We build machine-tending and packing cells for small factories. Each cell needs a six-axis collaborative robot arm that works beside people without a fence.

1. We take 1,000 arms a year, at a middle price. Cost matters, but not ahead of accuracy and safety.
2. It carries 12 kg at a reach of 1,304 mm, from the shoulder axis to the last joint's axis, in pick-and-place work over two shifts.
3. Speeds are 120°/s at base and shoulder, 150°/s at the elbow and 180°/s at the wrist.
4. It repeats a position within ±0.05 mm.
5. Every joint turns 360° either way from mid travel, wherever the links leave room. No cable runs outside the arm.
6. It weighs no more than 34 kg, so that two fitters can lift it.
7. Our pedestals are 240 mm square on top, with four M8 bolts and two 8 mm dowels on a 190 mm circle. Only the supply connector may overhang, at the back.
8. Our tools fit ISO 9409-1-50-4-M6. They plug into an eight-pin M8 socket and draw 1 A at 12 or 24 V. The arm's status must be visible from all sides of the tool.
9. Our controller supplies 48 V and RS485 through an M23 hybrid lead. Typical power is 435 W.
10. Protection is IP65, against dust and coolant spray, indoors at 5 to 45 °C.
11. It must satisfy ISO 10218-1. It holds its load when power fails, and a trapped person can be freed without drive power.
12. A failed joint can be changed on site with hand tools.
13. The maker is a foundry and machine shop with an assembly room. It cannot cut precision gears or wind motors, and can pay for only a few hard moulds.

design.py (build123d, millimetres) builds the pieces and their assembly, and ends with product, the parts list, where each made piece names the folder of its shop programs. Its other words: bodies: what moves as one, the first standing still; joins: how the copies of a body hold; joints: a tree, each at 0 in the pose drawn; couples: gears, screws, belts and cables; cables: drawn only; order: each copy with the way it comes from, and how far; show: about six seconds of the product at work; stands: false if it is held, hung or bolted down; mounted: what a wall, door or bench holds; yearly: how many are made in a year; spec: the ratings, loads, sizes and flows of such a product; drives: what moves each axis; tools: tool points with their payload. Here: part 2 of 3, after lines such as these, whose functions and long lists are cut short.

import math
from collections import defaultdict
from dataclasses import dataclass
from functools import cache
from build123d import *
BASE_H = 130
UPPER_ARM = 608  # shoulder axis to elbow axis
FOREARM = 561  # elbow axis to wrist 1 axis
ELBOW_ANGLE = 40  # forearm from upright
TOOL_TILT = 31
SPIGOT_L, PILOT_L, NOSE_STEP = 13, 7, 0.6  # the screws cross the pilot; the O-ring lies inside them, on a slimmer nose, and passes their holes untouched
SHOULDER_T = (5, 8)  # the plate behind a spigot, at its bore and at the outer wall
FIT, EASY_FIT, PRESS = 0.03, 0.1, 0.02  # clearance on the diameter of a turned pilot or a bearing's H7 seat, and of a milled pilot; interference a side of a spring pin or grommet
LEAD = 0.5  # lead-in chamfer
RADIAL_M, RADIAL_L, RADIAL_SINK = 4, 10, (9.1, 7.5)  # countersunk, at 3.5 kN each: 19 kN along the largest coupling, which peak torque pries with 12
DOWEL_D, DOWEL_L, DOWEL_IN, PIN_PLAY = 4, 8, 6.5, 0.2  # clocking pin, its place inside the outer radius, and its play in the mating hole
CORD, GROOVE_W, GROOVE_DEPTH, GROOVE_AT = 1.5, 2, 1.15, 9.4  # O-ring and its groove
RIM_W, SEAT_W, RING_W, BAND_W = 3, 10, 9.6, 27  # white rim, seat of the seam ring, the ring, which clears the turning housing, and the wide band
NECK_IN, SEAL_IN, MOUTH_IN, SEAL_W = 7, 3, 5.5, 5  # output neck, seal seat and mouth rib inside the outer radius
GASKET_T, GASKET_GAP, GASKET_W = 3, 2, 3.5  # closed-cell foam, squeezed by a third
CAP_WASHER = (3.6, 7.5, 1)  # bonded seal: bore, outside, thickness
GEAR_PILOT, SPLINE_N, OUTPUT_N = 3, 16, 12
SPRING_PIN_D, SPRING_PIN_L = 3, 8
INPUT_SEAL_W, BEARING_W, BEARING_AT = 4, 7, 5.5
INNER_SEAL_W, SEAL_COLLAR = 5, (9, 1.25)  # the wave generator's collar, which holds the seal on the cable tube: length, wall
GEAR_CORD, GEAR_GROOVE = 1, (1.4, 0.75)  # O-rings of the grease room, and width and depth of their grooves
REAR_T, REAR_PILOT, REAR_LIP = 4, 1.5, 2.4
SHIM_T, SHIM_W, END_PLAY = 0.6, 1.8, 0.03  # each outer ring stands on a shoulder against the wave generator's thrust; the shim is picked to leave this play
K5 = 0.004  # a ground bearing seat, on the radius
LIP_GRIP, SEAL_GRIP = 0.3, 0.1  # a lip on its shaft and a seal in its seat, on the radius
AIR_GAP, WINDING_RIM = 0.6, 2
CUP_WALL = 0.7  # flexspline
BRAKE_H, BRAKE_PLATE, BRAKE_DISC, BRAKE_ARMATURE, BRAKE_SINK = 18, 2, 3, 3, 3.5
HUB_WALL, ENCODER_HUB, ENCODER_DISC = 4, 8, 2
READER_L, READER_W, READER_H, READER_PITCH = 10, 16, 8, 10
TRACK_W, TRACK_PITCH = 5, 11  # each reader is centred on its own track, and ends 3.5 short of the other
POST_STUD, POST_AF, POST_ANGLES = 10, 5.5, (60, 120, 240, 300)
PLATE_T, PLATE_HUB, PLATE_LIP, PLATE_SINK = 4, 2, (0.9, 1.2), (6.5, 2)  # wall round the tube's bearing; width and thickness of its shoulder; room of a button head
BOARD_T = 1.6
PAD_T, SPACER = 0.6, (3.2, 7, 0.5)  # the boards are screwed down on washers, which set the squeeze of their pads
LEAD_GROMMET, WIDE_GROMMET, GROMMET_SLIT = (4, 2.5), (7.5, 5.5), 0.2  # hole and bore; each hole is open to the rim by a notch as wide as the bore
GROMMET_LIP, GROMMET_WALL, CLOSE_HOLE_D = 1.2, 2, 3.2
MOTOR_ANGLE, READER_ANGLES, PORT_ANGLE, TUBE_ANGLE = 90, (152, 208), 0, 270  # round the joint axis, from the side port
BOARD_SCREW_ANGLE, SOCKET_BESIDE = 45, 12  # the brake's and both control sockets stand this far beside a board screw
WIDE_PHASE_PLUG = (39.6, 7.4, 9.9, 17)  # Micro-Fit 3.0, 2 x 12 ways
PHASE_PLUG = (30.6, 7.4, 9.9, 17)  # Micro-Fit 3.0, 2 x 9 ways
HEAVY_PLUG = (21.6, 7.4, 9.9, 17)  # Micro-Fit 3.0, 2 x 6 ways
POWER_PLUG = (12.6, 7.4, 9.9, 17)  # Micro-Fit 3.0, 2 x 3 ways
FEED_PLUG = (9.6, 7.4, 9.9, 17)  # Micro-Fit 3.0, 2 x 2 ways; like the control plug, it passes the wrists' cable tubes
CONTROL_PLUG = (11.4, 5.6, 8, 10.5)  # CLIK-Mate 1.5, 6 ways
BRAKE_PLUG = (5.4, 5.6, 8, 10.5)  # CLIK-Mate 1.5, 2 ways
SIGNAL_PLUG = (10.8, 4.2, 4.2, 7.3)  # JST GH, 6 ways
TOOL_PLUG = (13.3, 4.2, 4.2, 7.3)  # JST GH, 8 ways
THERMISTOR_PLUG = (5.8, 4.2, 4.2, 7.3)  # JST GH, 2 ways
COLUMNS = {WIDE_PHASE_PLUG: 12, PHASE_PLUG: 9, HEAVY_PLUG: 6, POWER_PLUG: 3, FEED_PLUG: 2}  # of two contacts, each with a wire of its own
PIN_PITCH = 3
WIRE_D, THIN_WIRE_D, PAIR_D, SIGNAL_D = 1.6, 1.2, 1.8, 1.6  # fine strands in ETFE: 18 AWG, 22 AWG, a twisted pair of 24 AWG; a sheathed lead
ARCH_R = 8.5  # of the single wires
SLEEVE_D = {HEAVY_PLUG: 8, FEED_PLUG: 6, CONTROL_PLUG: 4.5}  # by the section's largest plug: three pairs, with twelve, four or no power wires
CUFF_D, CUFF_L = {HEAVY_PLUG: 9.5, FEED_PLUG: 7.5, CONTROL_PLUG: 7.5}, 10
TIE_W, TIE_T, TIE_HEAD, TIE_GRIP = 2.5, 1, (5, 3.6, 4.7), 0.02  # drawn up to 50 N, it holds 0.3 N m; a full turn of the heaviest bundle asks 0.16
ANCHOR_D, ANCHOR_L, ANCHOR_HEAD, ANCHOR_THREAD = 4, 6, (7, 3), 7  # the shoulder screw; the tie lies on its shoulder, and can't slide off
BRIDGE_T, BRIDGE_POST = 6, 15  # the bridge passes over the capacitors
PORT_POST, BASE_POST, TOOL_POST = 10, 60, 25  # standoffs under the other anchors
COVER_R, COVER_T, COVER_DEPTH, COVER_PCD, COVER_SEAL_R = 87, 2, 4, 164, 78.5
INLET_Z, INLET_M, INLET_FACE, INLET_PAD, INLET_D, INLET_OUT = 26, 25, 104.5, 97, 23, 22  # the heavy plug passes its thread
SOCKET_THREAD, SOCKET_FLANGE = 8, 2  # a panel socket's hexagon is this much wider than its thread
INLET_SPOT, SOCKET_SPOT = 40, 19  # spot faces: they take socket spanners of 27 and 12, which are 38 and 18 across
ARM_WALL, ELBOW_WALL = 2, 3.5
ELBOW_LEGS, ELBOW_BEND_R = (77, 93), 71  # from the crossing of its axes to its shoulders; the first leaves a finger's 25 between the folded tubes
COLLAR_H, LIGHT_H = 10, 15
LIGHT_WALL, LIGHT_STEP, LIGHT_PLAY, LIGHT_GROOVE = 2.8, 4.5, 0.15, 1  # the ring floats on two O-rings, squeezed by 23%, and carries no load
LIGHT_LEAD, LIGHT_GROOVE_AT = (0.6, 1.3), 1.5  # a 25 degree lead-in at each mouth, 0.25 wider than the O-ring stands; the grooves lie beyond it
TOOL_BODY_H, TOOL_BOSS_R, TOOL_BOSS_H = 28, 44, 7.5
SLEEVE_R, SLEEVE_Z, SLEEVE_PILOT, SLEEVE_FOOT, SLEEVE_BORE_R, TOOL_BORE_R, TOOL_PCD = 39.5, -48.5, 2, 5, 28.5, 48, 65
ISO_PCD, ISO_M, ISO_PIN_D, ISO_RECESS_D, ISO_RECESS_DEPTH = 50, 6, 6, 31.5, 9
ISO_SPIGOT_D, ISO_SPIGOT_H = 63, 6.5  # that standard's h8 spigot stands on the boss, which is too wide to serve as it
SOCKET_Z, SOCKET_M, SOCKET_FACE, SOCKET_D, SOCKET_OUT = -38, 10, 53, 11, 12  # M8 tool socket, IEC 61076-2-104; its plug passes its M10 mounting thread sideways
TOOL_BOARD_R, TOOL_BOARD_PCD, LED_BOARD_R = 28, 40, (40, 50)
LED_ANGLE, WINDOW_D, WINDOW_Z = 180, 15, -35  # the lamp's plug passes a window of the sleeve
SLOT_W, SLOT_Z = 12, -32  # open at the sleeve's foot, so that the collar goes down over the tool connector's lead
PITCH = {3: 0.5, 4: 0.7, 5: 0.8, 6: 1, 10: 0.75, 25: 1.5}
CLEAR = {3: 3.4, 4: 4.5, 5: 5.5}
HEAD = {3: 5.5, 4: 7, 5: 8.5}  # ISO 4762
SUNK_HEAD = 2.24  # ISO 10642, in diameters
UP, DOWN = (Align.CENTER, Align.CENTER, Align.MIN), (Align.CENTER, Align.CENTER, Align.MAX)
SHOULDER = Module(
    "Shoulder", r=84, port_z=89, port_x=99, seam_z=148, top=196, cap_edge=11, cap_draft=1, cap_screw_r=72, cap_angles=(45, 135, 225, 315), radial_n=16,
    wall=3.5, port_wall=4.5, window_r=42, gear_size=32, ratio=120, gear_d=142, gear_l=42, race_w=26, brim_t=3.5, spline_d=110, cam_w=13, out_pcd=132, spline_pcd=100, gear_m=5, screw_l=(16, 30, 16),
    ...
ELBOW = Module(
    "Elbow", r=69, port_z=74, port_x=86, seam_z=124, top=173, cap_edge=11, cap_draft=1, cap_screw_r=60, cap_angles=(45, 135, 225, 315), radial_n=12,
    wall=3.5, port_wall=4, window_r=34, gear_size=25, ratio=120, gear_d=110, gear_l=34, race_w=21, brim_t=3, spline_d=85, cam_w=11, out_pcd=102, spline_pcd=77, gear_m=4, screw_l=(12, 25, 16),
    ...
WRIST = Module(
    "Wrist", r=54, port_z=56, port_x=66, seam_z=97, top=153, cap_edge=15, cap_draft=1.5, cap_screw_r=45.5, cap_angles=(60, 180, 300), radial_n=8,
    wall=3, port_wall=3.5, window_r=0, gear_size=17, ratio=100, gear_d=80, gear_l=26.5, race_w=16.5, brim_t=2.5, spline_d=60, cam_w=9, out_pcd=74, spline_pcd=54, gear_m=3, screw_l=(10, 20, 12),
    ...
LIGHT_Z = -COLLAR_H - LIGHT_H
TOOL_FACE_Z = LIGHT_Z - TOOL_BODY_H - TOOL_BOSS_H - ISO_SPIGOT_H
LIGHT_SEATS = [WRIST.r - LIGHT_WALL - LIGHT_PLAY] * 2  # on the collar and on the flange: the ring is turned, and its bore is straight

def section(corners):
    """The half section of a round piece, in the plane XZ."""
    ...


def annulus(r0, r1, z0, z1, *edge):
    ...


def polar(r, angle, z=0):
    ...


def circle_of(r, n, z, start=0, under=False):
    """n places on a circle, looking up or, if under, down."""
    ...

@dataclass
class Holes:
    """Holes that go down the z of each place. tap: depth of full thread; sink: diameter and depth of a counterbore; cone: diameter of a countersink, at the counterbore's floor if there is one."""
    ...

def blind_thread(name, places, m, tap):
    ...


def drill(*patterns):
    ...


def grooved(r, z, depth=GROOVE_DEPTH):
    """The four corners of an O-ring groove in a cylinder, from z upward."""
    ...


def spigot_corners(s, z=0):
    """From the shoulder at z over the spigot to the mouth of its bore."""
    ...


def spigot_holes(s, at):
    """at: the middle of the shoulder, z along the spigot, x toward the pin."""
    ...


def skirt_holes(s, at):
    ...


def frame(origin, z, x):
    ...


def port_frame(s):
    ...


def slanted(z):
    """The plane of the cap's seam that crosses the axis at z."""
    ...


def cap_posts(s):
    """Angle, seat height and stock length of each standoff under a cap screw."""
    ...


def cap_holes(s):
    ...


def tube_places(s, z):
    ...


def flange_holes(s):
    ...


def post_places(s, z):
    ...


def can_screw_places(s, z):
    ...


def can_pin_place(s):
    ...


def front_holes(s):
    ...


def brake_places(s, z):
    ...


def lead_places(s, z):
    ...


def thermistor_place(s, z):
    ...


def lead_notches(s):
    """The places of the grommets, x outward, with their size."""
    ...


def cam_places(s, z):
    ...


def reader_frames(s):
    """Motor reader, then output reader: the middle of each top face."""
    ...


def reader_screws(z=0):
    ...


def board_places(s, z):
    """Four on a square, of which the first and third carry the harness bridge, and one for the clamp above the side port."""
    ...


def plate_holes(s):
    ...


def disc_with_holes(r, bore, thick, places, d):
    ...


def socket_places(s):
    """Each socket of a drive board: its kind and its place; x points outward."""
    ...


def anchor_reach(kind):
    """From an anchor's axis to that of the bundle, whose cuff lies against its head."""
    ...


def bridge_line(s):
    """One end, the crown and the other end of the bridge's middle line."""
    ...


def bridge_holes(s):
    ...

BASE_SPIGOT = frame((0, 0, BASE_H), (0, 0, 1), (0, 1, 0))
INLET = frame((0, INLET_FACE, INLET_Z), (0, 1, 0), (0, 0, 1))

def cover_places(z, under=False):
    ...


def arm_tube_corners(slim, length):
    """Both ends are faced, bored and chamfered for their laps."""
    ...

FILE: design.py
@cache
def make_arm_tube(slim, length):
    with BuildPart() as tube:
        revolve(section(arm_tube_corners(slim, length)), Axis.Z)
    return tube.part


ELBOW_SPIGOTS = frame((0, 0, ELBOW_LEGS[0]), (0, 0, 1), (-1, 0, 0)), frame((ELBOW_LEGS[1], 0, 0), (1, 0, 0), (0, 0, -1))


def elbow_bend(r):
    """A round bar of that radius along the elbow's middle line, from shoulder to shoulder."""
    with BuildPart() as bend:
        with BuildSketch(Plane.XY.offset(ELBOW_BEND_R)) as start:
            Circle(r)
        revolve(axis=Axis((ELBOW_BEND_R, 0, ELBOW_BEND_R), (0, -1, 0)), revolution_arc=90)
        extrude(start.sketch, ELBOW_LEGS[0] - ELBOW_BEND_R)
        with BuildSketch(Plane.YZ.offset(ELBOW_BEND_R)):
            Circle(r)
        extrude(amount=ELBOW_LEGS[1] - ELBOW_BEND_R)
    return bend.part


@cache
def elbow_room(past):
    s = ELBOW
    with BuildPart() as room:
        add(elbow_bend(s.r - ELBOW_WALL))
        for at, taper in zip(ELBOW_SPIGOTS, (1, 5)):
            axis = Axis(at.position, Plane(at).z_dir)
            revolve(at * section([(s.bore_r, 0), (s.bore_r, -SHOULDER_T[0], 0, 2), (s.r - ELBOW_WALL - 2, -SHOULDER_T[1] + 1), (s.r - 2, -SHOULDER_T[1] - taper), (s.r - 2, 0)]), axis, mode=Mode.SUBTRACT)
            with Locations(at):
                Cylinder(s.bore_r, past, align=UP)
    return room.part


def elbow_holes():
    return [holes for at in ELBOW_SPIGOTS for holes in spigot_holes(ELBOW, at)]


@cache
def make_elbow_adapter():
    with BuildPart() as elbow:
        add(elbow_bend(ELBOW.r))
        for at in ELBOW_SPIGOTS:
            revolve(at * section([(0, 0), *spigot_corners(ELBOW), (0, SPIGOT_L)]), Axis(at.position, Plane(at).z_dir))
        add(elbow_room(SPIGOT_L + 1), mode=Mode.SUBTRACT)
        drill(*elbow_holes())
    return elbow.part


# ---------------------------------------------------------------- tool end: z = 0 on the shoulder of its spigot, the flange below
TOOL_SOCKET = frame((SOCKET_FACE, 0, SOCKET_Z), (1, 0, 0), (0, 0, 1))
LED_Z = -COLLAR_H - LIGHT_STEP
TOOL_BOARD_Z = SLEEVE_Z + SPACER[2]
TOOL_GROOVES = -COLLAR_H - LIGHT_GROOVE_AT - GROOVE_W, LIGHT_Z + LIGHT_GROOVE_AT
TOOL_SOCKETS = {"tube control": (CONTROL_PLUG, polar(20.5, TUBE_ANGLE)), "tool": (TOOL_PLUG, polar(11, 0)), "lamp": (SIGNAL_PLUG, polar(11, LED_ANGLE))}


def collar_corners():
    """The spigot, the bright collar, and a sleeve that carries the flange past the light ring."""
    s, sleeve, seat, foot = WRIST, SLEEVE_R - EASY_FIT / 2, LIGHT_SEATS[0], SLEEVE_Z + SLEEVE_FOOT
    return [(SLEEVE_BORE_R, SLEEVE_Z), (sleeve, SLEEVE_Z, LEAD), (sleeve, LED_Z), (seat, LED_Z, 0.3), *grooved(seat, TOOL_GROOVES[0], LIGHT_GROOVE), (seat, -COLLAR_H),
            (s.r, -COLLAR_H), (s.r, 0), *spigot_corners(s), (s.bore_r, foot), (SLEEVE_BORE_R, foot)]


def tool_pin_place(z):
    return polar(TOOL_PCD / 2, 60, z)


def collar_holes():
    foot, window = SLEEVE_Z + SLEEVE_FOOT, polar(SLEEVE_R, LED_ANGLE, WINDOW_Z) * Rot(0, 90, 0)
    return [Holes("flange screws", circle_of(TOOL_PCD / 2, 6, foot, 30), CLEAR[4], SLEEVE_FOOT), Holes("flange pin", [tool_pin_place(foot)], SPRING_PIN_D + PIN_PLAY, SLEEVE_FOOT),
            Holes("window", [window], WINDOW_D, SLEEVE_R - WRIST.bore_r + 1), *spigot_holes(WRIST, Pos(0, 0, 0))]


@cache
def make_tool_collar():
    with BuildPart() as collar:
        revolve(section(collar_corners()), Axis.Z)
        with Locations((0, 0, SLEEVE_Z)):
            Box(SLEEVE_R + 1, SLOT_W, SLOT_Z - SLEEVE_Z, align=(Align.MIN, Align.CENTER, Align.MIN), mode=Mode.SUBTRACT)
        drill(*collar_holes())
    return collar.part


def tool_corners():
    r, seat, body, recess = WRIST.r, LIGHT_SEATS[1], LIGHT_Z - TOOL_BODY_H, TOOL_FACE_Z + ISO_RECESS_DEPTH
    lip, floor, spigot, boss = LIGHT_Z + LIGHT_STEP, SLEEVE_Z + SLEEVE_PILOT, (ISO_SPIGOT_D - FIT) / 2, body - TOOL_BOSS_H
    return [(0, recess), (ISO_RECESS_D / 2, recess), (ISO_RECESS_D / 2, TOOL_FACE_Z, 1), (spigot, TOOL_FACE_Z, LEAD), (spigot, boss), (TOOL_BOSS_R, boss, 1.5), (TOOL_BOSS_R, body), (r, body, 3),
            (r, LIGHT_Z), (seat, LIGHT_Z), *grooved(seat, TOOL_GROOVES[1], LIGHT_GROOVE), (seat, lip, 0.3), (TOOL_BORE_R, lip), (TOOL_BORE_R, floor), (SLEEVE_R, floor, 0.3), (SLEEVE_R, SLEEVE_Z), (0, SLEEVE_Z)]


def tool_board_places(z):
    return circle_of(TOOL_BOARD_PCD / 2, 2, z, 30)


def tool_holes():
    spot = WRIST.r - SOCKET_FACE
    return [blind_thread("collar screws", circle_of(TOOL_PCD / 2, 6, SLEEVE_Z, 30), 4, 8), blind_thread("board screws", tool_board_places(SLEEVE_Z), 3, 7),
            Holes("flange pin", [tool_pin_place(SLEEVE_Z)], SPRING_PIN_D, SPRING_PIN_L / 2, through=False),
            blind_thread("tool screws", circle_of(ISO_PCD / 2, 4, TOOL_FACE_Z, 45, under=True), ISO_M, 8),
            Holes("tool dowel", circle_of(ISO_PCD / 2, 1, TOOL_FACE_Z, under=True), ISO_PIN_D, 8, ream=True, through=False),
            Holes("tool socket", [TOOL_SOCKET * Pos(0, 0, spot)], SOCKET_M, WRIST.r - TOOL_BORE_R + 0.5, tap=WRIST.r - TOOL_BORE_R + 0.5, sink=(SOCKET_SPOT, spot))]


@cache
def make_tool_flange():
    with BuildPart() as flange:
        revolve(section(tool_corners()), Axis.Z)
        drill(*tool_holes())
    return flange.part


def light_corners():
    """Up the outside, and down the bore with its two lead-ins."""
    high, (wide, deep) = LIGHT_H - 2 * LIGHT_PLAY, LIGHT_LEAD
    out, bore = WRIST.r + 0.3, WRIST.r - LIGHT_WALL
    return [(out, 0), (out, high), (bore + wide, high), (bore, high - deep), (bore, deep), (bore + wide, 0)]


@cache
def make_light_ring():
    with BuildPart() as ring:
        revolve(section(light_corners()), Axis.Z)
    return ring.part


@cache
def make_tool_board():
    return disc_with_holes(TOOL_BOARD_R, 0, BOARD_T, tool_board_places(0), CLOSE_HOLE_D)


@cache
def make_tool_pad():
    return disc_with_holes(TOOL_BOARD_R, 0, PAD_T, tool_board_places(0), SPACER[1] + 0.2)


@cache
def make_lamp_board():
    return disc_with_holes(LED_BOARD_R[1], LED_BOARD_R[0], BOARD_T, [], 0)


# ---------------------------------------------------------------- bought units
def rollers(s, play):
    """Three corners of the square that the crossed rollers fill, on the outer race's side."""
    z, half = s.gear_z + s.brim_t + (s.race_w - s.brim_t) * 0.7, s.gear_m * 0.7 + play
    return [(s.race_r + play, z - half), (s.race_r + play + half, z), (s.race_r + play, z + half)]


def outer_race_holes(s):
    depth = s.screw_l[0] - s.web_t + s.gear_m + 2 - s.brim_t
    return Holes("output", circle_of(s.out_pcd / 2, OUTPUT_N, s.gear_z + s.brim_t, under=True), s.gear_m, depth)


def inner_race_holes(s):
    return Holes("spline", circle_of(s.spline_pcd / 2, SPLINE_N, s.race_z + 0.5), s.gear_m, 2 * s.gear_m + 0.5)


def face_groove(r, z):
    """For an O-ring of the grease room, from z upward."""
    width, depth = GEAR_GROOVE
    revolve(section(annulus(r - width / 2, r + width / 2, z, z + depth)), Axis.Z, mode=Mode.SUBTRACT)


@cache
def make_flexspline(s):
    z, brim, lip = s.gear_z, s.brim_r, s.can_z - 1
    with BuildPart() as hat:
        revolve(section([(s.cup_r - CUP_WALL, z + 0.5, 0, 2), (brim, z + 0.5), (brim, z), (s.gear_d / 2 - FIT / 2, z, 0.4), (s.gear_d / 2 - FIT / 2, z + s.brim_t), (brim, z + s.brim_t),
                         (brim, z + 0.5 + CUP_WALL), (s.cup_r, z + 0.5 + CUP_WALL, 0, 2 - CUP_WALL), (s.cup_r, lip), (s.cup_r - CUP_WALL, lip)]), Axis.Z)
        face_groove(s.brim_ring_r, z)
        drill(Holes("output", circle_of(s.out_pcd / 2, OUTPUT_N, z, under=True), CLEAR[s.gear_m], s.brim_t))
    return hat.part


@cache
def make_outer_race(s):
    z, r = s.gear_z + s.brim_t, s.gear_d / 2 - FIT / 2
    with BuildPart() as race:
        revolve(section([(s.race_r + 0.04, z), (r, z), (r, s.race_z, LEAD), (s.race_r + 0.04, s.race_z), *rollers(s, 0.04)[::-1]]), Axis.Z)
        drill(outer_race_holes(s))
    return race.part


@cache
def make_inner_race(s):
    z0, z1 = s.gear_z + s.brim_t + 0.5, s.race_z + 0.5
    with BuildPart() as race:
        revolve(section([(s.cup_r + 1.5, z0), (s.race_r, z0), *rollers(s, 0), (s.race_r, z1), (s.cup_r + 1.5, z1)]), Axis.Z)
        drill(inner_race_holes(s))
    return race.part


@cache
def make_circular_spline(s):
    with BuildPart() as ring:
        revolve(section(annulus(s.cup_r + 0.1, s.spline_d / 2 - FIT / 2, s.race_z + 0.5, s.can_z, 0.3)), Axis.Z)
        face_groove(s.spline_ring_r, s.can_z - GEAR_GROOVE[1])
        drill(Holes("spline", circle_of(s.spline_pcd / 2, SPLINE_N, s.can_z), CLEAR[s.gear_m], s.can_z - s.race_z))
    return ring.part

@cache
def make_wave_generator(s):
    """The cam with its thin ball bearing, whose race shows as a groove on each face, and with a collar round its screws for the inner seal."""
    r, z0, z1, pilot = s.cup_r - CUP_WALL - 0.05, s.cam_z, s.can_z - 1, s.shaft_r + FIT / 2
    inner, outer, seat, end = r * 0.83, r * 0.94, s.inner_seal_d / 2, z0 - SEAL_COLLAR[0]
    with BuildPart() as cam:
        revolve(section([(s.hollow_r, z0), (inner, z0), (inner, z0 + 2), (outer, z0 + 2), (outer, z0), (r, z0), (r, z1), (outer, z1), (outer, z1 - 2), (inner, z1 - 2), (inner, z1),
                         (pilot, z1), (pilot, s.shaft_z[0]), (s.hollow_r, s.shaft_z[0])]), Axis.Z)
        revolve(section([(seat - 0.8, z0), (seat - 0.8, end + INNER_SEAL_W), (seat, end + INNER_SEAL_W), (seat, end, LEAD), (seat + SEAL_COLLAR[1], end), (seat + SEAL_COLLAR[1], z0)]), Axis.Z)
        drill(Holes("cam", cam_places(s, z0), CLOSE_HOLE_D, s.cam_w))
    return cam.part


@cache
def make_stator(s):
    with BuildPart() as stack:
        revolve(section(annulus(s.stator_bore / 2, s.stator_d / 2, s.stack_z, s.stack_z + s.stack)), Axis.Z)
        with PolarLocations(s.stator_bore / 2, 18):  # slot mouths
            with Locations((0, 0, s.stack_z)):
                Box(2.4, 1.2, s.stack, align=UP, mode=Mode.SUBTRACT)
    return stack.part


@cache
def make_windings(s):
    r0, r1, top = s.stator_bore / 2 + 1.3, s.stator_d / 2 - WINDING_RIM, s.stack_z + s.stack
    with BuildPart() as coils:
        for z, end in ((s.stack_z, s.stack_z - s.winding), (top, top + s.winding)):
            revolve(section([(r0, z), (r1, z), (r1, end, 0.8), (r0, end, 1.5)]), Axis.Z)
    return coils.part


@cache
def make_rotor(s):
    r = s.stator_bore / 2 - AIR_GAP
    with BuildPart() as rotor:
        revolve(section(annulus(s.rotor_bore / 2, r, s.stack_z - 1, s.stack_z + s.stack + 1)), Axis.Z)
        with PolarLocations(r, 20):  # between the magnets
            with Locations((0, 0, s.stack_z - 1)):
                Box(5, 0.6, s.stack + 2, align=UP, mode=Mode.SUBTRACT)
    return rotor.part


@cache
def make_bearing_ring(bearing, outer):
    r0, r1, width = bearing[1] / 2, bearing[2] / 2, bearing[3]
    middle, play, unit = (r0 + r1) / 2, 0.03 * outer, min((r1 - r0) / 6, 1)
    land = middle + 1.2 * unit
    if outer:
        race = [(land, 0), (land, 2 * unit - play), (middle + 2 * unit + play, width / 2)]
    else:
        race = [(r0 + 1.8 * unit, 0), (r0 + 1.8 * unit, 0.5 * unit), (land - 0.03, 0.5 * unit), (land - 0.03, 2 * unit), (middle + 2 * unit, width / 2)]
    back = [(r, width - z) for r, z in race[-2::-1]]
    seat = r1 if outer else r0
    with BuildPart() as ring:
        revolve(section([(seat, 0, 0.3 * unit), *race, *back, (seat, width, 0.3 * unit)]), Axis.Z)
    return ring.part


@cache
def make_lip_seal(bore, outside, width):
    """Drawn free. Its lip points along z, toward the grease or the wet."""
    r0, r1, lip = bore / 2, outside / 2 + SEAL_GRIP, bore / 2 - LIP_GRIP
    with BuildPart() as seal:
        revolve(section([(r0 + 0.8, 0), (r1, 0), (r1, width, 0.3), (r1 - 1, width), (r1 - 1, 1.2), (r0 + 1.6, 1.2), (r0 + 1.1, width - 0.6), (lip, width - 0.6), (lip, width - 1.2)]), Axis.Z)
    return seal.part


@cache
def make_sleeve(bore, outside, length, edge=0.2):
    with BuildPart() as sleeve:
        revolve(section(annulus(bore / 2, outside / 2, 0, length, *[edge] * bool(edge))), Axis.Z)
    return sleeve.part


def make_shim(s):
    outside = s.rear_bearing[2] - 0.2
    return make_sleeve(outside - 2 * SHIM_W, outside, SHIM_T, edge=0)


def brake_holes(s):
    return Holes("brake", brake_places(s, s.brake_z + BRAKE_H), CLEAR[3], BRAKE_H, sink=(6, BRAKE_SINK))


@cache
def make_brake_body(s):
    """Friction plate, three spacers, and the magnet with its coil and springs."""
    r0, r1, z = s.brake_seat_r + 3.5, s.brake_d / 2, s.brake_z
    with BuildPart() as body:
        revolve(section(annulus(r0, r1, z, z + BRAKE_PLATE)), Axis.Z)
        revolve(section(annulus(r0, r1, z + BRAKE_PLATE + BRAKE_DISC + BRAKE_ARMATURE + 0.3, z + BRAKE_H)), Axis.Z)
        with Locations(*brake_places(s, z)):
            Cylinder(2.75, BRAKE_H, align=UP)
        drill(brake_holes(s))
    return body.part


@cache
def make_brake_armature(s):
    z = s.brake_z + BRAKE_PLATE + BRAKE_DISC + 0.1
    with BuildPart() as plate:
        revolve(section(annulus(s.brake_seat_r + 3.5, s.brake_d / 2, z, z + BRAKE_ARMATURE)), Axis.Z)
        with Locations(*brake_places(s, z)):
            Cylinder(2.78, BRAKE_ARMATURE, align=UP, mode=Mode.SUBTRACT)
    return plate.part


@cache
def make_brake_disc(s):
    z, hub, rim = s.brake_z + BRAKE_PLATE + 0.05, s.brake_seat_r + 3, s.brake_d / 2 - 7
    with BuildPart() as disc:
        revolve(section([(0, z), (rim, z), (rim, z + BRAKE_DISC), (hub, z + BRAKE_DISC), (hub, z + 10), (0, z + 10)]), Axis.Z)
        with BuildSketch(Plane.XY.offset(z)):
            Circle(s.brake_seat_r + FIT)
            Rectangle(s.flats + 2 * FIT, s.brake_d, mode=Mode.INTERSECT)
        extrude(amount=10, mode=Mode.SUBTRACT)
    return disc.part


def set_screw_holes(s, motor):
    r, z = (s.encoder_seat_r, s.hub_z + 3) if motor else (s.tube_d / 2, s.track_z + 3)
    return Holes("set screw", [polar(r + HUB_WALL - FIT / 2, 0, z) * Rot(0, 90, 0)], 3, HUB_WALL + 0.3)


@cache
def make_motor_encoder_ring(s):
    """A dished hub whose magnetic track lies round the output's ring."""
    bore, r0, r1, deck = s.encoder_seat_r, s.motor_track_r - TRACK_W / 2, s.motor_track_r + TRACK_W / 2, s.shaft_z[1]
    with BuildPart() as ring:
        revolve(section([(bore, s.hub_z, 0.3), (bore + HUB_WALL - FIT / 2, s.hub_z), (bore + HUB_WALL - FIT / 2, deck - 1.5), (r1, deck - 1.5), (r1, s.track_z), (r0, s.track_z), (r0, deck), (bore, deck)]), Axis.Z)
        drill(set_screw_holes(s, True))
    return ring.part


@cache
def make_output_encoder_ring(s):
    """A flat disc, whose rim is the magnetic track."""
    bore, hub, rim, z0, z1 = s.tube_d / 2 + K5 + FIT / 2, s.tube_d / 2 + HUB_WALL - FIT / 2, s.output_track_r + TRACK_W / 2, s.track_z - ENCODER_DISC, s.track_z + 5.5
    with BuildPart() as ring:
        revolve(section([(bore, z0, 0.3), (rim, z0), (rim, s.track_z), (hub, s.track_z), (hub, z1), (bore, z1)]), Axis.Z)
        drill(set_screw_holes(s, False))
    return ring.part


READER_HOLES = Holes("reader", reader_screws(), 3, READER_H)


@cache
def make_encoder_reader():
    with BuildPart() as reader:
        Box(READER_L, READER_W, READER_H, align=DOWN)
        chamfer(reader.edges().filter_by(Axis.Z), 1)
        drill(READER_HOLES)
    return reader.part


@cache
def make_socket(kind):
    """A keyed board socket with a catch on its inner side; its long side lies along y."""
    length, width, high, _ = kind
    with BuildPart() as socket:
        Box(width, length, high, align=UP)
        with Locations((0, 0, 1)):
            Box(width - 1.2, length - 1.2, high, align=UP, mode=Mode.SUBTRACT)
        with BuildSketch(Plane.XZ):
            Polygon((-width / 2, high), (-width / 2 - 0.5, high - 1.4), (-width / 2, high - 1.4), align=None)
        extrude(amount=1, both=True)
    return socket.part


@cache
def make_plug(kind):
    length, width, high, mated = kind
    arm = -width / 2 - 0.55
    with BuildPart() as plug:
        with Locations((0, 0, 1.05)):
            Box(width - 1.25, length - 1.25, high, align=UP)
        with Locations((0, 0, high)):
            Box(width, length, mated - high, align=UP)
        with BuildSketch(Plane.XZ):  # latch
            Polygon((-width / 2, mated), (arm - 0.5, mated), (arm - 0.5, high - 2.6), (arm, high - 2.6), (arm + 0.5, high - 1.42), (arm, high - 1.42), (arm, mated - 0.8), (-width / 2, mated - 0.8), align=None)
        extrude(amount=1, both=True)
    return plug.part


@cache
def make_panel_socket(m, thread, d, out, pins):
    """A sealed round socket; z = 0 is the face that bears on the work."""
    with BuildPart() as socket:
        with BuildSketch():
            RegularPolygon((m + SOCKET_FLANGE) / 2, 6, major_radius=False)
        extrude(amount=2.5)
        Cylinder(d / 2, out, align=UP)
        chamfer(socket.edges().sort_by(Axis.Z)[-1], 0.8)
        Cylinder(m / 2, thread, align=DOWN)
        with Locations((0, 0, out)):
            Cylinder(d * 0.37, out / 2, align=DOWN, mode=Mode.SUBTRACT)
            with PolarLocations(d * 0.22, pins):
                with Locations((0, 0, -1)):
                    Cylinder(d / 30, out / 2, align=DOWN)
    return socket.part


def grommet_corners(bore, hole, panel, lip):
    """z = 0 is the panel's upper face."""
    r, rim = hole / 2 + PRESS, hole / 2 + lip
    return [(bore, -panel - lip), (r, -panel - lip), (rim, -panel - lip / 3), (rim, -panel), (r, -panel), (r, 0), (rim, 0), (rim, lip, lip / 3), (bore, lip)]


@cache
def make_lead_grommet(hole, bore):
    with BuildPart() as grommet:
        revolve(section(grommet_corners(bore / 2, hole, REAR_T + REAR_PILOT, GROMMET_LIP / 2)), Axis.Z)
        Box(hole, GROMMET_SLIT, 4 * REAR_T, align=(Align.MIN, Align.CENTER, Align.CENTER), mode=Mode.SUBTRACT)
    return grommet.part


@cache
def make_harness_grommet(hole):
    """The sleeved bundle turns in it freely. Its slit is left out"""
    with BuildPart() as grommet:
        revolve(section(grommet_corners(hole / 2 - GROMMET_WALL, hole, BOARD_T, GROMMET_LIP)), Axis.Z)
    return grommet.part


@cache
def make_o_ring(bore, cord=CORD):
    with BuildPart() as ring:
        Torus((bore + cord) / 2, cord / 2)
    return ring.part


def hex_socket(across, z, depth):
    with BuildSketch(Plane.XY.offset(z)) as key:
        RegularPolygon(across / 2, 6, major_radius=False)
    extrude(key.sketch, -depth, mode=Mode.SUBTRACT)


@cache
def make_cap_screw(m, length):
    with BuildPart() as screw:
        Cylinder(HEAD[m] / 2, m, align=UP)
        Cylinder(m / 2, length, align=DOWN)
        hex_socket({3: 2.5, 4: 3, 5: 4}[m], m, 0.55 * m)
    return screw.part


@cache
def make_button_screw(length):
    with BuildPart() as screw:
        revolve(section([(0, -length), (1.5, -length), (1.5, 0), (2.85, 0), (2.85, 0.4), (1.4, 1.65), (0, 1.65)]), Axis.Z)
        hex_socket(2, 1.65, 1)
    return screw.part


@cache
def make_sunk_screw(m, length):
    with BuildPart() as screw:
        revolve(section([(0, -length), (m / 2, -length), (m / 2, m * (1 - SUNK_HEAD) / 2), (m * SUNK_HEAD / 2, 0), (0, 0)]), Axis.Z)
        hex_socket({3: 2, 4: 2.5}[m], 0, 0.37 * m)
    return screw.part


@cache
def make_set_screw():
    with BuildPart() as screw:
        Cylinder(1.5, HUB_WALL, align=DOWN)
        hex_socket(1.5, 0, 1.5)
    return screw.part


@cache
def make_dowel():
    with BuildPart() as pin:
        Cylinder(DOWEL_D / 2 + 0.005, DOWEL_L, align=UP)  # m6
        chamfer(pin.edges().filter_by(GeomType.CIRCLE), 0.4)
    return pin.part


@cache
def make_spring_pin():
    """Drawn as its hole closes it."""
    with BuildPart() as pin:
        add(make_sleeve(SPRING_PIN_D - 1.2, SPRING_PIN_D + 2 * PRESS, SPRING_PIN_L))
        Box(SPRING_PIN_D, 0.3, SPRING_PIN_L, align=(Align.MIN, Align.CENTER, Align.MIN), mode=Mode.SUBTRACT)
    return pin.part


@cache
def make_standoff(length, stud):
    with BuildPart() as post:
        with BuildSketch():
            RegularPolygon(POST_AF / 2, 6, major_radius=False)
        extrude(amount=length)
        Cylinder(1.5, stud, align=DOWN)
        with Locations((0, 0, length)):
            Cylinder(1.5, 8, align=DOWN, mode=Mode.SUBTRACT)
    return post.part


@cache
def make_anchor():
    """A shoulder screw; z = 0 is the face that bears on the work."""
    (head, high), r = ANCHOR_HEAD, ANCHOR_D / 2
    with BuildPart() as screw:
        revolve(section([(0, -ANCHOR_THREAD), (1.5, -ANCHOR_THREAD), (1.5, 0), (r, 0), (r, ANCHOR_L), (head / 2, ANCHOR_L), (head / 2, ANCHOR_L + high, 0.3), (0, ANCHOR_L + high)]), Axis.Z)
        hex_socket(2, ANCHOR_L + high, high / 2)
    return screw.part


def make_cuff(kind):
    return make_sleeve(SLEEVE_D[kind], CUFF_D[kind], CUFF_L, edge=0)


@cache
def make_tie(kind):
    """Drawn tight round an anchor's shoulder, at the origin, and round the cuff, along x; its tail is cut flush."""
    reach, small, large = anchor_reach(kind), ANCHOR_D / 2 - TIE_GRIP, CUFF_D[kind] / 2 - TIE_GRIP
    lean = math.asin((large - small) / reach)
    with BuildPart() as tie:
        with BuildSketch():
            for grow, mode in ((TIE_T, Mode.ADD), (0, Mode.SUBTRACT)):
                near, far = ((x - (r + grow) * math.sin(lean), (r + grow) * math.cos(lean)) for x, r in ((0, small), (reach, large)))
                with BuildLine():
                    Line(near, far)
                    ThreePointArc(far, (reach + large + grow, 0), (far[0], -far[1]))
                    Line((far[0], -far[1]), (near[0], -near[1]))
                    ThreePointArc((near[0], -near[1]), (-small - grow, 0), near)
                make_face(mode=mode)
        extrude(amount=TIE_W / 2, both=True)
        with Locations(Rot(0, 0, math.degrees(lean)) * Pos(reach / 2, small + TIE_T / 2, 0)):
            Box(*TIE_HEAD, align=(Align.CENTER, Align.MIN, Align.CENTER))
    return tie.part


# ---------------------------------------------------------------- where the joints stand
NECK = SEAT_W + RIM_W  # from a housing's output face to the shoulder of the next piece
X, Y, Z = Vector(1, 0, 0), Vector(0, 1, 0), Vector(0, 0, 1)
FOREARM_WAY = Z.rotate(Axis.Y, -ELBOW_ANGLE)
TOOL_WAY = (-Z).rotate(Axis.X, -TOOL_TILT)
SHOULDER_AT = Vector(0, -(SHOULDER.port_x + NECK + SHOULDER.port_z), BASE_H + NECK + SHOULDER.port_z)
ELBOW_AT = SHOULDER_AT + Z * UPPER_ARM
BEND_AT = ELBOW_AT + Y * (ELBOW.port_z + NECK + ELBOW_LEGS[0])
WRIST_STEP = WRIST.port_z + NECK + WRIST.port_x
WRIST_1_AT = BEND_AT + FOREARM_WAY * FOREARM
WRIST_2_AT = WRIST_1_AT - Y * WRIST_STEP
WRIST_3_AT = WRIST_2_AT - X * WRIST_STEP


def module_frame(s, crossing, cap_way, port_way):
    return frame(crossing - cap_way * s.port_z, cap_way, port_way)


J1 = module_frame(SHOULDER, Z * SHOULDER_AT.Z, Z, -Y)
J2 = module_frame(SHOULDER, SHOULDER_AT, -Y, Z)
J3 = module_frame(ELBOW, ELBOW_AT, -Y, -Z)
J4 = module_frame(WRIST, WRIST_1_AT, Y, -FOREARM_WAY)
J5 = module_frame(WRIST, WRIST_2_AT, X, Y)
J6 = module_frame(WRIST, WRIST_3_AT, -TOOL_WAY, X)
BEND = frame(BEND_AT, -Y, FOREARM_WAY)
TOOL = frame(WRIST_3_AT + TOOL_WAY * (WRIST.port_z + NECK), -TOOL_WAY, -X)
PORT_1, PORT_2, PORT_3 = J1 * port_frame(SHOULDER), J2 * port_frame(SHOULDER), J3 * port_frame(ELBOW)
PORT_4, PORT_5, PORT_6 = (at * port_frame(WRIST) for at in (J4, J5, J6))
BEND_IN, BEND_OUT = (BEND * at for at in ELBOW_SPIGOTS)

# ---------------------------------------------------------------- the parts list: every copy with its place, link, joins and step
LINKS = ("base", "shoulder", "upper arm", "forearm", "wrist 1", "wrist 2", "tool")
WHITE, BLUE, BRIGHT, SATIN = "#e4e5e6 paint", "#1c2a7c rubber", "polished aluminium", "satin anodised aluminium"
ALLOY, CASTING, SHEET, STEEL = "aluminium 6061-T6", "aluminium A356", "aluminium 5052-H32", "alloy steel 42CrMo4"
PLUGS = {WIDE_PHASE_PLUG: ("Wide phase", "Micro-Fit 3.0 2 x 12 way, 600 V, 5 A a pin with all loaded"), PHASE_PLUG: ("Phase", "Micro-Fit 3.0 2 x 9 way, 600 V, 5 A a pin with all loaded"),
         HEAVY_PLUG: ("Heavy", "Micro-Fit 3.0 2 x 6 way, 600 V, 5.5 A a pin with all loaded"), POWER_PLUG: ("Power", "Micro-Fit 3.0 2 x 3 way, 600 V, 6.5 A a pin with all loaded"),
         FEED_PLUG: ("Feed", "Micro-Fit 3.0 2 x 2 way, 600 V, 7 A a pin with all loaded"), CONTROL_PLUG: ("Control", "CLIK-Mate 1.5 6 way, 100 V 2.5 A"), BRAKE_PLUG: ("Brake", "CLIK-Mate 1.5 2 way, 100 V 3 A"),
         SIGNAL_PLUG: ("Signal", "JST GH 6 way, 50 V 1 A"), THERMISTOR_PLUG: ("Thermistor", "JST GH 2 way, 50 V 1 A"), TOOL_PLUG: ("Tool", "JST GH 8 way, 50 V 1 A")}
places, pieces, bodies = defaultdict(list), {}, {link: [] for link in LINKS}
joins, joints, couples, drives, cables, groups = [], [], [], [], [], []


def made(name, material, finish):
    pieces[name] = {"folder": name.lower().replace(" ", "_"), "material": material, "finish": finish}
    return name


def bought(name, sold_as, material=None, finish=None, grams=None, threads=None):
    words = {"bought": sold_as, "material": material, "finish": finish, "grams": grams, "threads": threads}
    pieces[name] = {word: value for word, value in words.items() if value}
    return name


def put(piece, at, body):
    places[piece].append(at)
    bodies.setdefault(body, []).append(copy := f"{piece}-{len(places[piece])}")
    return copy


def point(at, *xyz):
    return [round(v, 3) for v in (at * Pos(*xyz or (0, 0, 0))).position]


def heading(at, x=0, y=0, z=1):
    return [round(v, 6) for v in ((at * Pos(x, y, z)).position - at.position).normalized()]


def step(copies, at=None, way=1, travel=220):
    """The copies come along the z of at: from above it, or from below if way is -1."""
    copies = [copies] if isinstance(copies, str) else list(copies)
    return {"put": copies, "from": heading(at, z=way), "travel": travel} if at else {"put": copies}


def group(name, *steps):
    groups.append({"group": name, "steps": list(steps)})
    return "@" + name


def thread(at, m, depth, male=False):
    return {"male": male, "d": m, "pitch": PITCH[m], "from": point(at), "to": point(at, 0, 0, -depth)}


def threads_of(holes):
    return [thread(at, holes.d, holes.depth) for at in holes.places]


def screws(seats, at, body, m, length, kind="Cap"):
    """Those that clamp metal or boards are set in thread locker, which also seals their holes; those of the plastic caps go in dry, and a nylon patch holds them.
    Those of gear, ledge and tool flange are of class 12.9, tightened to half their yield."""
    standard = {"Cap": "ISO4762", "Button": "ISO7380", "Sunk": "ISO10642", "Set": "ISO4026"}[kind]
    piece = bought(f"{kind} screw M{m}x{length}", f"{standard} M{m}x{length}", finish="zinc steel")
    return [put(piece, at * seat, body) for seat in seats]


def standoff(at, body, length, stud):
    piece = bought(f"Standoff M3x{length}+{stud}", f"male-female hexagon standoff M3 x {length} + {stud}, 5.5 across flats, aluminium", "aluminium 7075-T6", "aluminium", round(0.07 * length, 1),
                   [thread(Pos(0, 0, 0), 3, stud, True), thread(Pos(0, 0, length), 3, 8)])
    return put(piece, at, body)


def spring_pin(at, body, host):
    copy = put(bought("Spring pin", f"spring pin ISO 8752 {SPRING_PIN_D} x {SPRING_PIN_L}", "spring steel", "blackened steel"), at * Pos(0, 0, -SPRING_PIN_L / 2), body)
    joins.append([copy, host, "press"])
    return step(copy, at, travel=60)


def spacers(seats, at, body):
    return step([put(bought("Spacer washer", "ISO7089 M3", finish="zinc steel"), at * seat, body) for seat in seats], at)


def o_ring_bore(r, depth=GROOVE_DEPTH):
    return math.floor(2 * (r - depth))


def o_ring(name, bore, at, body):
    copy = put(bought(name, f"ORING {bore}x{CORD}"), at * Pos(0, 0, GROOVE_W / 2), body)
    return {"put": [copy], "in_place": "opened"}  # stretched over the spigot into its groove


def gear_ring_bores(s):
    return {"flexspline": 2 * s.brim_ring_r - GEAR_CORD, "spline": 2 * s.spline_ring_r - GEAR_CORD, "tube": s.tube_d}


def gear_ring(s, which, at, body):
    return put(bought(f"{s.name} {which} O-ring", f"ORING {gear_ring_bores(s)[which]:g}x{GEAR_CORD}"), at, body)


def spigot_fittings(s, at, body, host):
    """The steps that ready a spigot: its O-ring and its clocking pin."""
    pin = put(bought("Clocking pin", f"ISO2338 {DOWEL_D}x{DOWEL_L}"), at * Pos(s.r - DOWEL_IN, 0, -DOWEL_L / 2), body)
    joins.append([pin, host, "press"])
    return [o_ring(f"{s.name} O-ring", o_ring_bore(s.skirt_r - NOSE_STEP), at * Pos(0, 0, GROOVE_AT), body), step(pin, at, travel=30)]


def coupling(s, at, body, wide):
    """The steps that close a coupling: its radial screws, whose threads are precoated with sealant, then the blue band or seam ring over them."""
    seats = skirt_holes(s, at)[0].seats()
    radial = screws(seats, Pos(0, 0, 0), body, RADIAL_M, RADIAL_L, "Sunk")
    steps = [step(screw, seat, travel=RADIAL_SINK[1] + RADIAL_L + 1) for screw, seat in zip(radial, seats)]
    band = put(made(f"{s.name} {'band' if wide else 'seam ring'}", "rubber EPDM", BLUE), at * Pos(0, 0, 0 if wide else RIM_W), body)
    return [*steps, {"put": [band], "in_place": "opened"}]  # it waits on the barrel or tube beside its seat, and is rolled over the screws


def connect(sockets, at, body, board, spare=None):
    """The step that solders a board's sockets, and their plugs by name; the spare socket has none."""
    soldered, plugs = [], {}
    for use, (kind, place) in sockets.items():
        name, series = PLUGS[kind]
        soldered.append(put(bought(f"{name} socket", f"board socket, {series}", "PA6", "black plastic", round(kind[0] * kind[2] / 80, 1)), at * place, body))
        joins.append([soldered[-1], board, "solder"])
        if use != spare:
            plugs[use] = put(bought(f"{name} plug", f"latching plug, {series}", "PA6", "white plastic", round(kind[0] * kind[3] / 120, 1)), at * place, body)
            joins.append([plugs[use], soldered[-1], "snap"])
    return step(soldered, at, travel=30), plugs


def rubber(name, sold_as, at, body, host, join):
    copy = put(bought(name, sold_as, "rubber NBR", "black rubber"), at, body)
    joins.append([copy, host, join])
    return copy


def lead_grommet(size, at, body, host):
    name = "Lead grommet" if size == LEAD_GROMMET else "Wide lead grommet"
    return rubber(name, "long slit rubber grommet for a {} hole, bore {}".format(*size), at, body, host, "snap")


def cuff_ends(seat, kind):
    """seat: where an anchor bears, z toward its head and x toward the bundle. The cuff's end by the seat, and its other end."""
    return [seat * Pos(anchor_reach(kind), 0, (ANCHOR_L + way * CUFF_L) / 2) for way in (-1, 1)]


def clamp(seat, kind, body):
    """The step that screws an anchor in, and the steps that tie the bundle to it."""
    sold_as = f"shoulder screw {ANCHOR_D} x {ANCHOR_L}, M3, stainless"
    anchor = put(bought("Anchor screw", sold_as, "stainless steel 304", "bright steel", 1.8, [thread(Pos(0, 0, 0), 3, ANCHOR_THREAD, True)]), seat, body)
    sold_as = f"slit silicone cuff {SLEEVE_D[kind]} x {CUFF_D[kind]} x {CUFF_L}"
    cuff = put(bought(f"{PLUGS[kind][0]} cuff", sold_as, "silicone", "black rubber"), cuff_ends(seat, kind)[0], body)
    tie = put(bought(f"Cable tie {CUFF_D[kind]}", f"cable tie {TIE_W} x 100, 80 N, heat stabilised", "PA6", "white plastic"), seat * Pos(0, 0, ANCHOR_L / 2), body)
    joins.extend([[tie, anchor, "tie"], [tie, cuff, "tie"]])
    return step(anchor, seat, travel=100), [{"put": [cuff], "in_place": "opened"}, {"put": [tie], "in_place": "tied"}]


def bridge_frame(s):
    return Rot(0, 0, BOARD_SCREW_ANGLE) * Pos(0, 0, s.socket_z + BRIDGE_POST)


def tube_anchor(s):
    """It hangs under the bridge's crown."""
    return bridge_frame(s) * Pos(*bridge_line(s)[1]) * Rot(0, 0, -90) * Rot(180, 0, 0)


def port_anchor(s):
    return board_places(s, s.socket_z + PORT_POST)[-1]


def base_anchor():
    """It hangs into the base, on a standoff in place of the second screw of J1's cable tube."""
    return BASE_SPIGOT * Pos(0, 0, NECK) * tube_places(SHOULDER, SHOULDER.mouth_z)[1] * Pos(0, 0, BASE_POST) * Rot(0, 0, 180)


def tool_anchor():
    return tool_board_places(TOOL_BOARD_Z + BOARD_T + TOOL_POST)[1] * Rot(0, 0, 180)


def bearing(s, which, size, at, body, rotor):
    clearance = "" if which == "tube" else " C3"  # on the input shaft's k5 seats
    sold_as = f"deep groove ball bearing {size[0]}-2Z{clearance}, {size[1]} x {size[2]} x {size[3]}"
    grams = round((size[2] ** 2 - size[1] ** 2) * size[3] / 470)
    return [put(bought(f"{s.name} {which} bearing {ring} ring", sold_as, "bearing steel", "bright steel", grams), at, on) for ring, on in (("outer", body), ("inner", rotor))]


def cartridge(label, s, at, out_at, body, out, rotor):
    """Gear, motor, brake and encoder rings of one joint, built aside; gives the group, the copies that the drive names, and the cable tube."""
    n = s.name
    gear = f"strain wave reducer, hat unit {s.gear_size} with crossed roller bearing, {s.ratio} to 1, {s.gear_torque[0]} N m mean, {s.gear_torque[1]} N m peak, hollow"
    motor = f"frameless torque motor {s.stator_d} x {s.stack}, bore {s.rotor_bore}, 48 V, {s.motor_torque} N m, {s.amps} A rms at most, wound for {s.speed * s.ratio / 6:g} rpm, with thermistor"
    brake = f"spring-applied hollow-shaft brake {s.brake_torque} N m, 48 V, {s.brake_d} x {BRAKE_H}"

    def part(name, sold_as, unit, share, place, on, material="alloy steel", finish="bright steel", holes=None):
        return put(bought(f"{n} {name}", sold_as, material, finish, round(s.grams[unit] * share), holes and threads_of(holes)), place, on)

    carrier, can = (put(made(f"{n} {name}", ALLOY, "anodised aluminium"), at, body) for name in ("front flange", "motor can"))
    seal = put(bought(f"{n} input seal", f"rotary shaft seal {2 * s.shaft_r:g} x {s.input_seal_d} x {INPUT_SEAL_W}, nbr", "rubber NBR", "black rubber", 3), at * Pos(0, 0, s.can_z + INPUT_SEAL_W) * Rot(180, 0, 0), body)
    front = bearing(s, "front", s.front_bearing, at * Pos(0, 0, s.can_z + BEARING_AT), body, rotor)
    rear = bearing(s, "rear", s.rear_bearing, at * Pos(0, 0, s.shim_z - BEARING_W), body, rotor)
    flexspline, cam = part("flexspline", gear, 0, 0.07, out_at, out), part("wave generator", gear, 0, 0.12, at, rotor)
    gear_set = [part("circular spline", gear, 0, 0.17, at, body, "ductile iron", "grey steel"), part("inner race", gear, 0, 0.3, at, body, "bearing steel", holes=inner_race_holes(s)),
                part("outer race", gear, 0, 0.34, out_at, out, "bearing steel", holes=outer_race_holes(s)), flexspline, cam]
    stator = [part("stator", motor, 1, 0.45, at, body, "laminated silicon steel", "steel"), part("windings", motor, 1, 0.32, at, body, "copper, potted", "copper")]
    magnets = part("rotor", motor, 1, 0.23, at, rotor, "steel ring with neodymium magnets", "nickel")
    brake_set = [part("brake magnet", brake, 2, 0.72, at, body, "steel", "blackened steel"), part("brake armature", brake, 2, 0.2, at, body, "steel"), part("brake disc", brake, 2, 0.08, at, rotor, "friction lining on aluminium", "#6b5a3c plastic")]
    shaft = put(made(f"{n} input shaft", STEEL, "bright steel"), at, rotor)
    inner_seal = put(bought(f"{n} inner seal", f"rotary shaft seal {s.tube_d} x {s.inner_seal_d} x {INNER_SEAL_W}, nbr", "rubber NBR", "black rubber", round(s.inner_seal_d / 6)),
                     at * Pos(0, 0, s.cam_z - SEAL_COLLAR[0] + INNER_SEAL_W) * Rot(180, 0, 0), rotor)
    shim = put(bought(f"{n} bearing shim", f"shim ring for a {s.rear_bearing[2]} bore, picked from 0.3 to 1.2 in steps of 0.02", "spring steel", "steel"), at * Pos(0, 0, s.shim_z), body)
    flange = put(made(f"{n} rear flange", ALLOY, "anodised aluminium"), at, body)
    output = put(made(f"{n} output flange", ALLOY, WHITE), out_at, out)
    tube = put(made(f"{n} cable tube", STEEL, "bright steel"), out_at, out)
    grommets = [lead_grommet(size, at * seat, body, flange) for seats, size in lead_notches(s) for seat in seats]
    joins.extend([[seal, carrier, "press"], [inner_seal, cam, "press"], [front[1], shaft, "press"], [rear[1], shaft, "press"], [stator[0], can, "glue"], [magnets, shaft, "glue"]])

    width, depth = GEAR_GROOVE
    gear_group = group(f"{label} gear", step(gear_set), step(gear_ring(s, "spline", at * Pos(0, 0, s.can_z - depth / 2), body), at),
                       step(gear_ring(s, "flexspline", out_at * Pos(0, 0, s.gear_z + depth / 2), out), at, -1))
    rotor_group = group(f"{label} rotor", step(shaft), step(magnets, at), step(front, at, -1), step(rear, at))  # only the inner rings are pressed; the outer ones slide into their flanges
    stator_group = group(f"{label} stator", step(can), step(stator, at))
    seats = tube_places(s, s.mouth_z)
    post = [step(standoff(out_at * seats.pop(1), out, BASE_POST, 8), at, -1)] if out == "base" else []
    output_group = group(f"{label} output", step(output), step(gear_ring(s, "tube", out_at * Pos(0, 0, s.tube_z + width / 2), out), at, -1), step(tube, at, -1), step(screws(seats, out_at, out, 3, 8), at, -1), *post)
    steps = [step(carrier), spring_pin(at * polar(s.ledge_r, 180 / s.ledge_n, s.ledge_z), body, carrier), spring_pin(at * can_pin_place(s), body, carrier), step(seal, at, -1), step(gear_group, at, -1),
             step(screws(front_holes(s)[0].seats(), at, body, s.gear_m, s.screw_l[1]), at), step(rotor_group, at), step(screws(cam_places(s, s.cam_z), at, rotor, 3, s.screw_l[2]), at, -1), step(inner_seal, at, -1),
             step(stator_group, at), step(shim, at), step(flange, at), *(step(one, at) for one in grommets), step(screws(can_screw_places(s, s.brake_z), at, body, 3, s.can_screw_l), at),
             step(brake_set, at), step(screws(brake_holes(s).seats(), at, body, 3, 20), at), step([standoff(at * p, body, s.post_l, POST_STUD) for p in post_places(s, s.brake_z)], at),
             step(output_group, at, -1), step(screws(flange_holes(s)[0].seats(), out_at, out, s.gear_m, s.screw_l[0]), at, -1)]
    for name, place, on, is_motor in (("motor", at, rotor, True), ("output", out_at, out, False)):
        holes, across = set_screw_holes(s, is_motor), 2 * (s.motor_track_r if is_motor else s.output_track_r) + TRACK_W
        ring = bought(f"{n} {name} encoder ring", f"magnetic encoder ring {across:g} with hub, absolute {19 if is_motor else 20} bit", "aluminium with a magnetic track", "black plastic", round(across**2 / 150), threads_of(holes))
        steps += [step(put(ring, place, on), at), step(screws(holes.places, place, on, 3, HUB_WALL, "Set"), place * holes.places[0], travel=5)]
    return group(f"{label} cartridge", *steps), [stator[0], magnets], [cam, flexspline], tube


def stations(at, body, *spots):
    """Places of a cable, from (x, z, heading along x, heading along z) of at: link, place, heading, and the way that wires lie side by side."""
    return [(body, Vector(point(at, x, 0, z)), Vector(heading(at, dx, 0, dz)), Vector(heading(at, 0, 1, 0))) for x, z, dx, dz in spots]

def shifted(way, aside, over=0):
    """The way of one wire of a bundle."""
    return [(body, place + side * aside + along.cross(side) * over, along, side) for body, place, along, side in way]


def wire(d, finish, way):
    cables.append({"d": d, "finish": finish, "through": [[body, [round(v, 3) for v in place], [round(v, 6) for v in along]] for body, place, along, _ in way]})


def contacts(columns):
    """Two rows of so many, in pitches from their middle."""
    return [(k - (columns - 1) / 2, row) for k in range(columns) for row in (-0.5, 0.5)]


def arch(r0, r1, z):
    """Up at r0, over, and down at r1."""
    way, rise = math.copysign(1, r1 - r0), min(abs(r1 - r0) / 2, ARCH_R)
    crown = [r0 + way * rise, r1 - way * rise] if abs(r1 - r0) > 2 * rise else [(r0 + r1) / 2]
    return [(r0, z, 0, 1), *((r, z + rise, way, 0) for r in crown), (r1, z, 0, -1)]


def plug_top(s, at, use):
    """Where the wires leave a drive board's plug: the frame turned toward it, radius and height."""
    kind, place = socket_places(s)[use]
    return at * Rot(0, 0, place.orientation.Z), place.position.length, s.socket_z + kind[3]


def lay(count, d):
    """Where so many wires lie in a round bundle, from one side to the other: a core, and one layer round it."""
    core = count // 3 if count > 9 else int(count > 5)
    layers = [(n, max(d / 2 / math.sin(math.pi / n), least) if n > 1 else 0) for n, least in ((core, 0), (count - core, d * bool(core)))]
    return sorted((r * math.cos(math.tau * k / n), r * math.sin(math.tau * k / n)) for n, r in layers for k in range(n))


def module_leads(s, at, body):
    """Motor phases, thermistor, brake and both readers, round the board's edge to their plugs."""

    def rise(use, start):
        toward, r, z = plug_top(s, at, use)
        return stations(toward, body, *start, *arch(s.way_r, r, z))

    def from_winding(place):
        return stations(at * place, body, (0, s.stack_z + s.stack + s.winding, 0, 1), (0, s.brake_z + 2, 0, 1))

    beside_plate, columns = [(s.way_r, s.plate_z - 2, 0, 1)], COLUMNS[s.motor_plug] // 3
    for k, place, finish in zip((-1, 0, 1), lead_places(s, 0), ("yellow plastic", "green plastic", "blue plastic")):
        for (aside, over), packed in zip(contacts(columns), lay(2 * columns, s.lead_d)):
            wire(s.lead_d, finish, shifted(from_winding(place), *packed) + shifted(rise("motor", beside_plate), (k * columns + aside) * PIN_PITCH, over * PIN_PITCH))
    wire(THIN_WIRE_D, "white plastic", from_winding(thermistor_place(s, 0)) + rise("thermistor", beside_plate))
    reader_z = s.plate_z - READER_H / 2
    for use, r, z in (("brake", s.brake_d / 2, s.brake_z + BRAKE_H - 5), ("motor reader", s.motor_track_r + READER_L / 2, reader_z), ("output reader", s.output_track_r + READER_L / 2, reader_z)):
        wire(SIGNAL_D, "grey plastic", rise(use, [(r, z, 1, 0), (s.way_r - 6, z, 1, 0), (s.way_r, z + 6, 0, 1)]))


def module(label, s, at, spigot, link, carried, turned):
    """A whole joint between LINKS[link] and the next. spigot: where its output flange sits; carried: the housing turns, and the output stands; turned: from mid travel, as drawn."""
    n, out_at, rotor, last = s.name, spigot * Pos(0, 0, NECK), f"{label} rotor", LINKS[link + 1] == "tool"
    out, body = LINKS[link : link + 2][:: 1 if carried else -1]
    drive, motor, gear, tube = cartridge(label, s, at, out_at, body, out, rotor)
    housing = put(made(f"{n} housing", CASTING, WHITE), at, body)
    seal = put(bought(f"{n} output seal", f"slim rotary shaft seal, made to size, {2 * (s.r - NECK_IN)} x {2 * (s.r - SEAL_IN)} x {SEAL_W}, nbr", "rubber NBR", "black rubber", round(s.r / 7)), at * Pos(0, 0, SEAL_W + 0.5) * Rot(180, 0, 0), body)
    plate = put(made(f"{n} encoder plate", ALLOY, "aluminium"), at * Pos(0, 0, s.plate_z), body)
    steady = bearing(s, "tube", s.tube_bearing, at * Pos(0, 0, s.tube_end - s.tube_bearing[3]), body, out)
    reader = bought("Encoder reader", "magnetic encoder reader, absolute, BiSS-C, 3.3 V 0.1 A", "epoxy", "black plastic", 4, threads_of(READER_HOLES))
    pad = put(made(f"{n} thermal pad", "silicone", "#7f8fa6 rubber"), at * Pos(0, 0, s.board_z - (SPACER[2] + PAD_T) / 2), body)
    board = put(made(f"{n} drive board", "FR4", "green"), at * Pos(0, 0, s.board_z), body)
    gasket = put(made(f"{n} cap gasket", "foam", "#3a3a3c rubber"), at * slanted(s.rim_z).location, body)
    cap = put(made(f"{n} cap", "PC-ABS V0", "#e4e5e6 plastic"), at, body)
    washers = [put(bought("Cap seal", "bonded seal M3, {} x {} x {}, nitrile".format(*CAP_WASHER), "steel with a rubber lip", "zinc steel"), at * p, body) for p in cap_holes(s).places]
    grommet = rubber(f"Harness grommet {s.board_hole_d}", f"slit rubber grommet for a {s.board_hole_d} hole, bore {s.board_hole_d - 2 * GROMMET_WALL}, {BOARD_T} panel", at * Pos(0, 0, s.socket_z), body, board, "snap")
    joins.extend([[seal, housing, "press"], [steady[0], plate, "glue"], [steady[1], tube, "press"], [gasket, housing, "glue"]])  # retaining compound; the foam is self-adhesive
    sockets, plugs = connect(socket_places(s), at * Pos(0, 0, s.socket_z), body, board, "tube" if last else None)
    arriving = [plugs.pop(use) for use in list(plugs) if use.startswith(("tube", "port") if s is ELBOW else "tube")]  # these come with the neighbour's harness
    on_posts, _, on_readers = plate_holes(s)
    readers = group(f"{label} readers", step(plate), step(steady, at, -1), step([put(reader, at * p, body) for p in reader_frames(s)], at, -1),
                    step(screws(on_readers.places, at * Pos(0, 0, s.plate_z), body, 3, 8, "Sunk"), at))
    electronics = group(f"{label} board", step(board), sockets)
    *corners, beside_port = board_places(s, s.socket_z)
    posts = [*(standoff(at * p, body, BRIDGE_POST, 6) for p in corners[::2]), standoff(at * beside_port, body, PORT_POST, 6)]
    (on_port, port_tie), (on_bridge, tube_tie) = clamp(at * port_anchor(s), s.port_plug, body), clamp(at * tube_anchor(s), CONTROL_PLUG if last else s.tube_plug, body)
    bridge = group(f"{label} bridge", step(put(made(f"{n} harness bridge", SHEET, "aluminium"), at * bridge_frame(s), body)), on_bridge)
    built = group(label, step(housing), step(seal, at, -1), step(drive, at, -1), step(screws(circle_of(s.ledge_r, s.ledge_n, s.ledge_z + s.ledge_t), at, body, s.gear_m, s.screw_l[0]), at),
                  step(readers, at), step(screws(on_posts.seats(), at * Pos(0, 0, s.plate_z), body, 3, 8, "Button"), at),
                  step(pad, at), spacers(board_places(s, s.plate_z + PLATE_T), at, body), step(electronics, at), step(screws(corners[1::2], at, body, 3, 8), at), step(posts, at), on_port, step(plugs.values(), at, travel=100),
                  step([standoff(at * polar(s.cap_screw_r, a, z), body, length, 6) for a, z, length in cap_posts(s)], at), step(gasket, at),
                  *spigot_fittings(s, at * port_frame(s), body, housing))
    closing = [step(grommet, at, travel=100), step(arriving, at, travel=100), step(bridge, at, travel=100), step(screws(bridge_holes(s)[0].places, at * bridge_frame(s), body, 3, 12, s.bridge_screw), at, travel=100),
               *tube_tie, *port_tie, step(cap, at, travel=100), step(washers, at, travel=30),
               step(screws(cap_holes(s).places, at * Pos(0, 0, CAP_WASHER[2]), body, 3, 8), at, travel=30)]
    module_leads(s, at, body)
    joints.append({"name": label, "type": "hinge", "on": LINKS[link], "moves": LINKS[link + 1], "at": point(at), "axis": heading(at), "range": [-360 - turned, 360 - turned]})
    joints.append({"name": rotor, "type": "hinge", "on": body, "moves": rotor, "at": point(at), "axis": heading(at)})
    couples.append({"follows": rotor, "drive": label, "ratio": s.ratio if carried else -s.ratio, "between": gear, "unit": True})
    drives.append({"joint": label, "by": motor, "rated": s.rated, "peak": s.gear_torque[1], "speed": s.speed, "brake": True})
    return built, closing


def base():
    """The steps that ready the base for J1, and those that follow from below: the harness clamp, and the cover."""
    body, origin = "base", Pos(0, 0, 0)
    casting = put(made("Base", CASTING, BRIGHT), origin, body)
    socket = bought("Supply socket", "hybrid circular connector M23, 4 power pins of 20 A, 6 signal pins, earthed shell, panel, front mount, 48 V, IP67, with its O-ring and leads", "brass", "nickel", 55, [thread(origin, INLET_M, SOCKET_THREAD, True)])
    cover_z = COVER_DEPTH - COVER_T
    gasket = put(made("Base gasket", "foam", "#3a3a3c rubber"), Pos(0, 0, COVER_DEPTH + GASKET_GAP - GASKET_T), body)
    joins.append([gasket, casting, "glue"])
    cover = put(made("Base cover", SHEET, "aluminium"), Pos(0, 0, cover_z), body)
    on_post, tie = clamp(base_anchor(), HEAVY_PLUG, body)
    return ([step(casting), step(put(socket, INLET, body), INLET, travel=30), *spigot_fittings(SHOULDER, BASE_SPIGOT, body, casting)],
            [on_post, *tie, step(gasket, origin, -1, 30), step(cover, origin, -1, 30), step(screws(cover_places(cover_z, under=True), origin, body, 3, 6, "Button"), origin, -1, 30)])
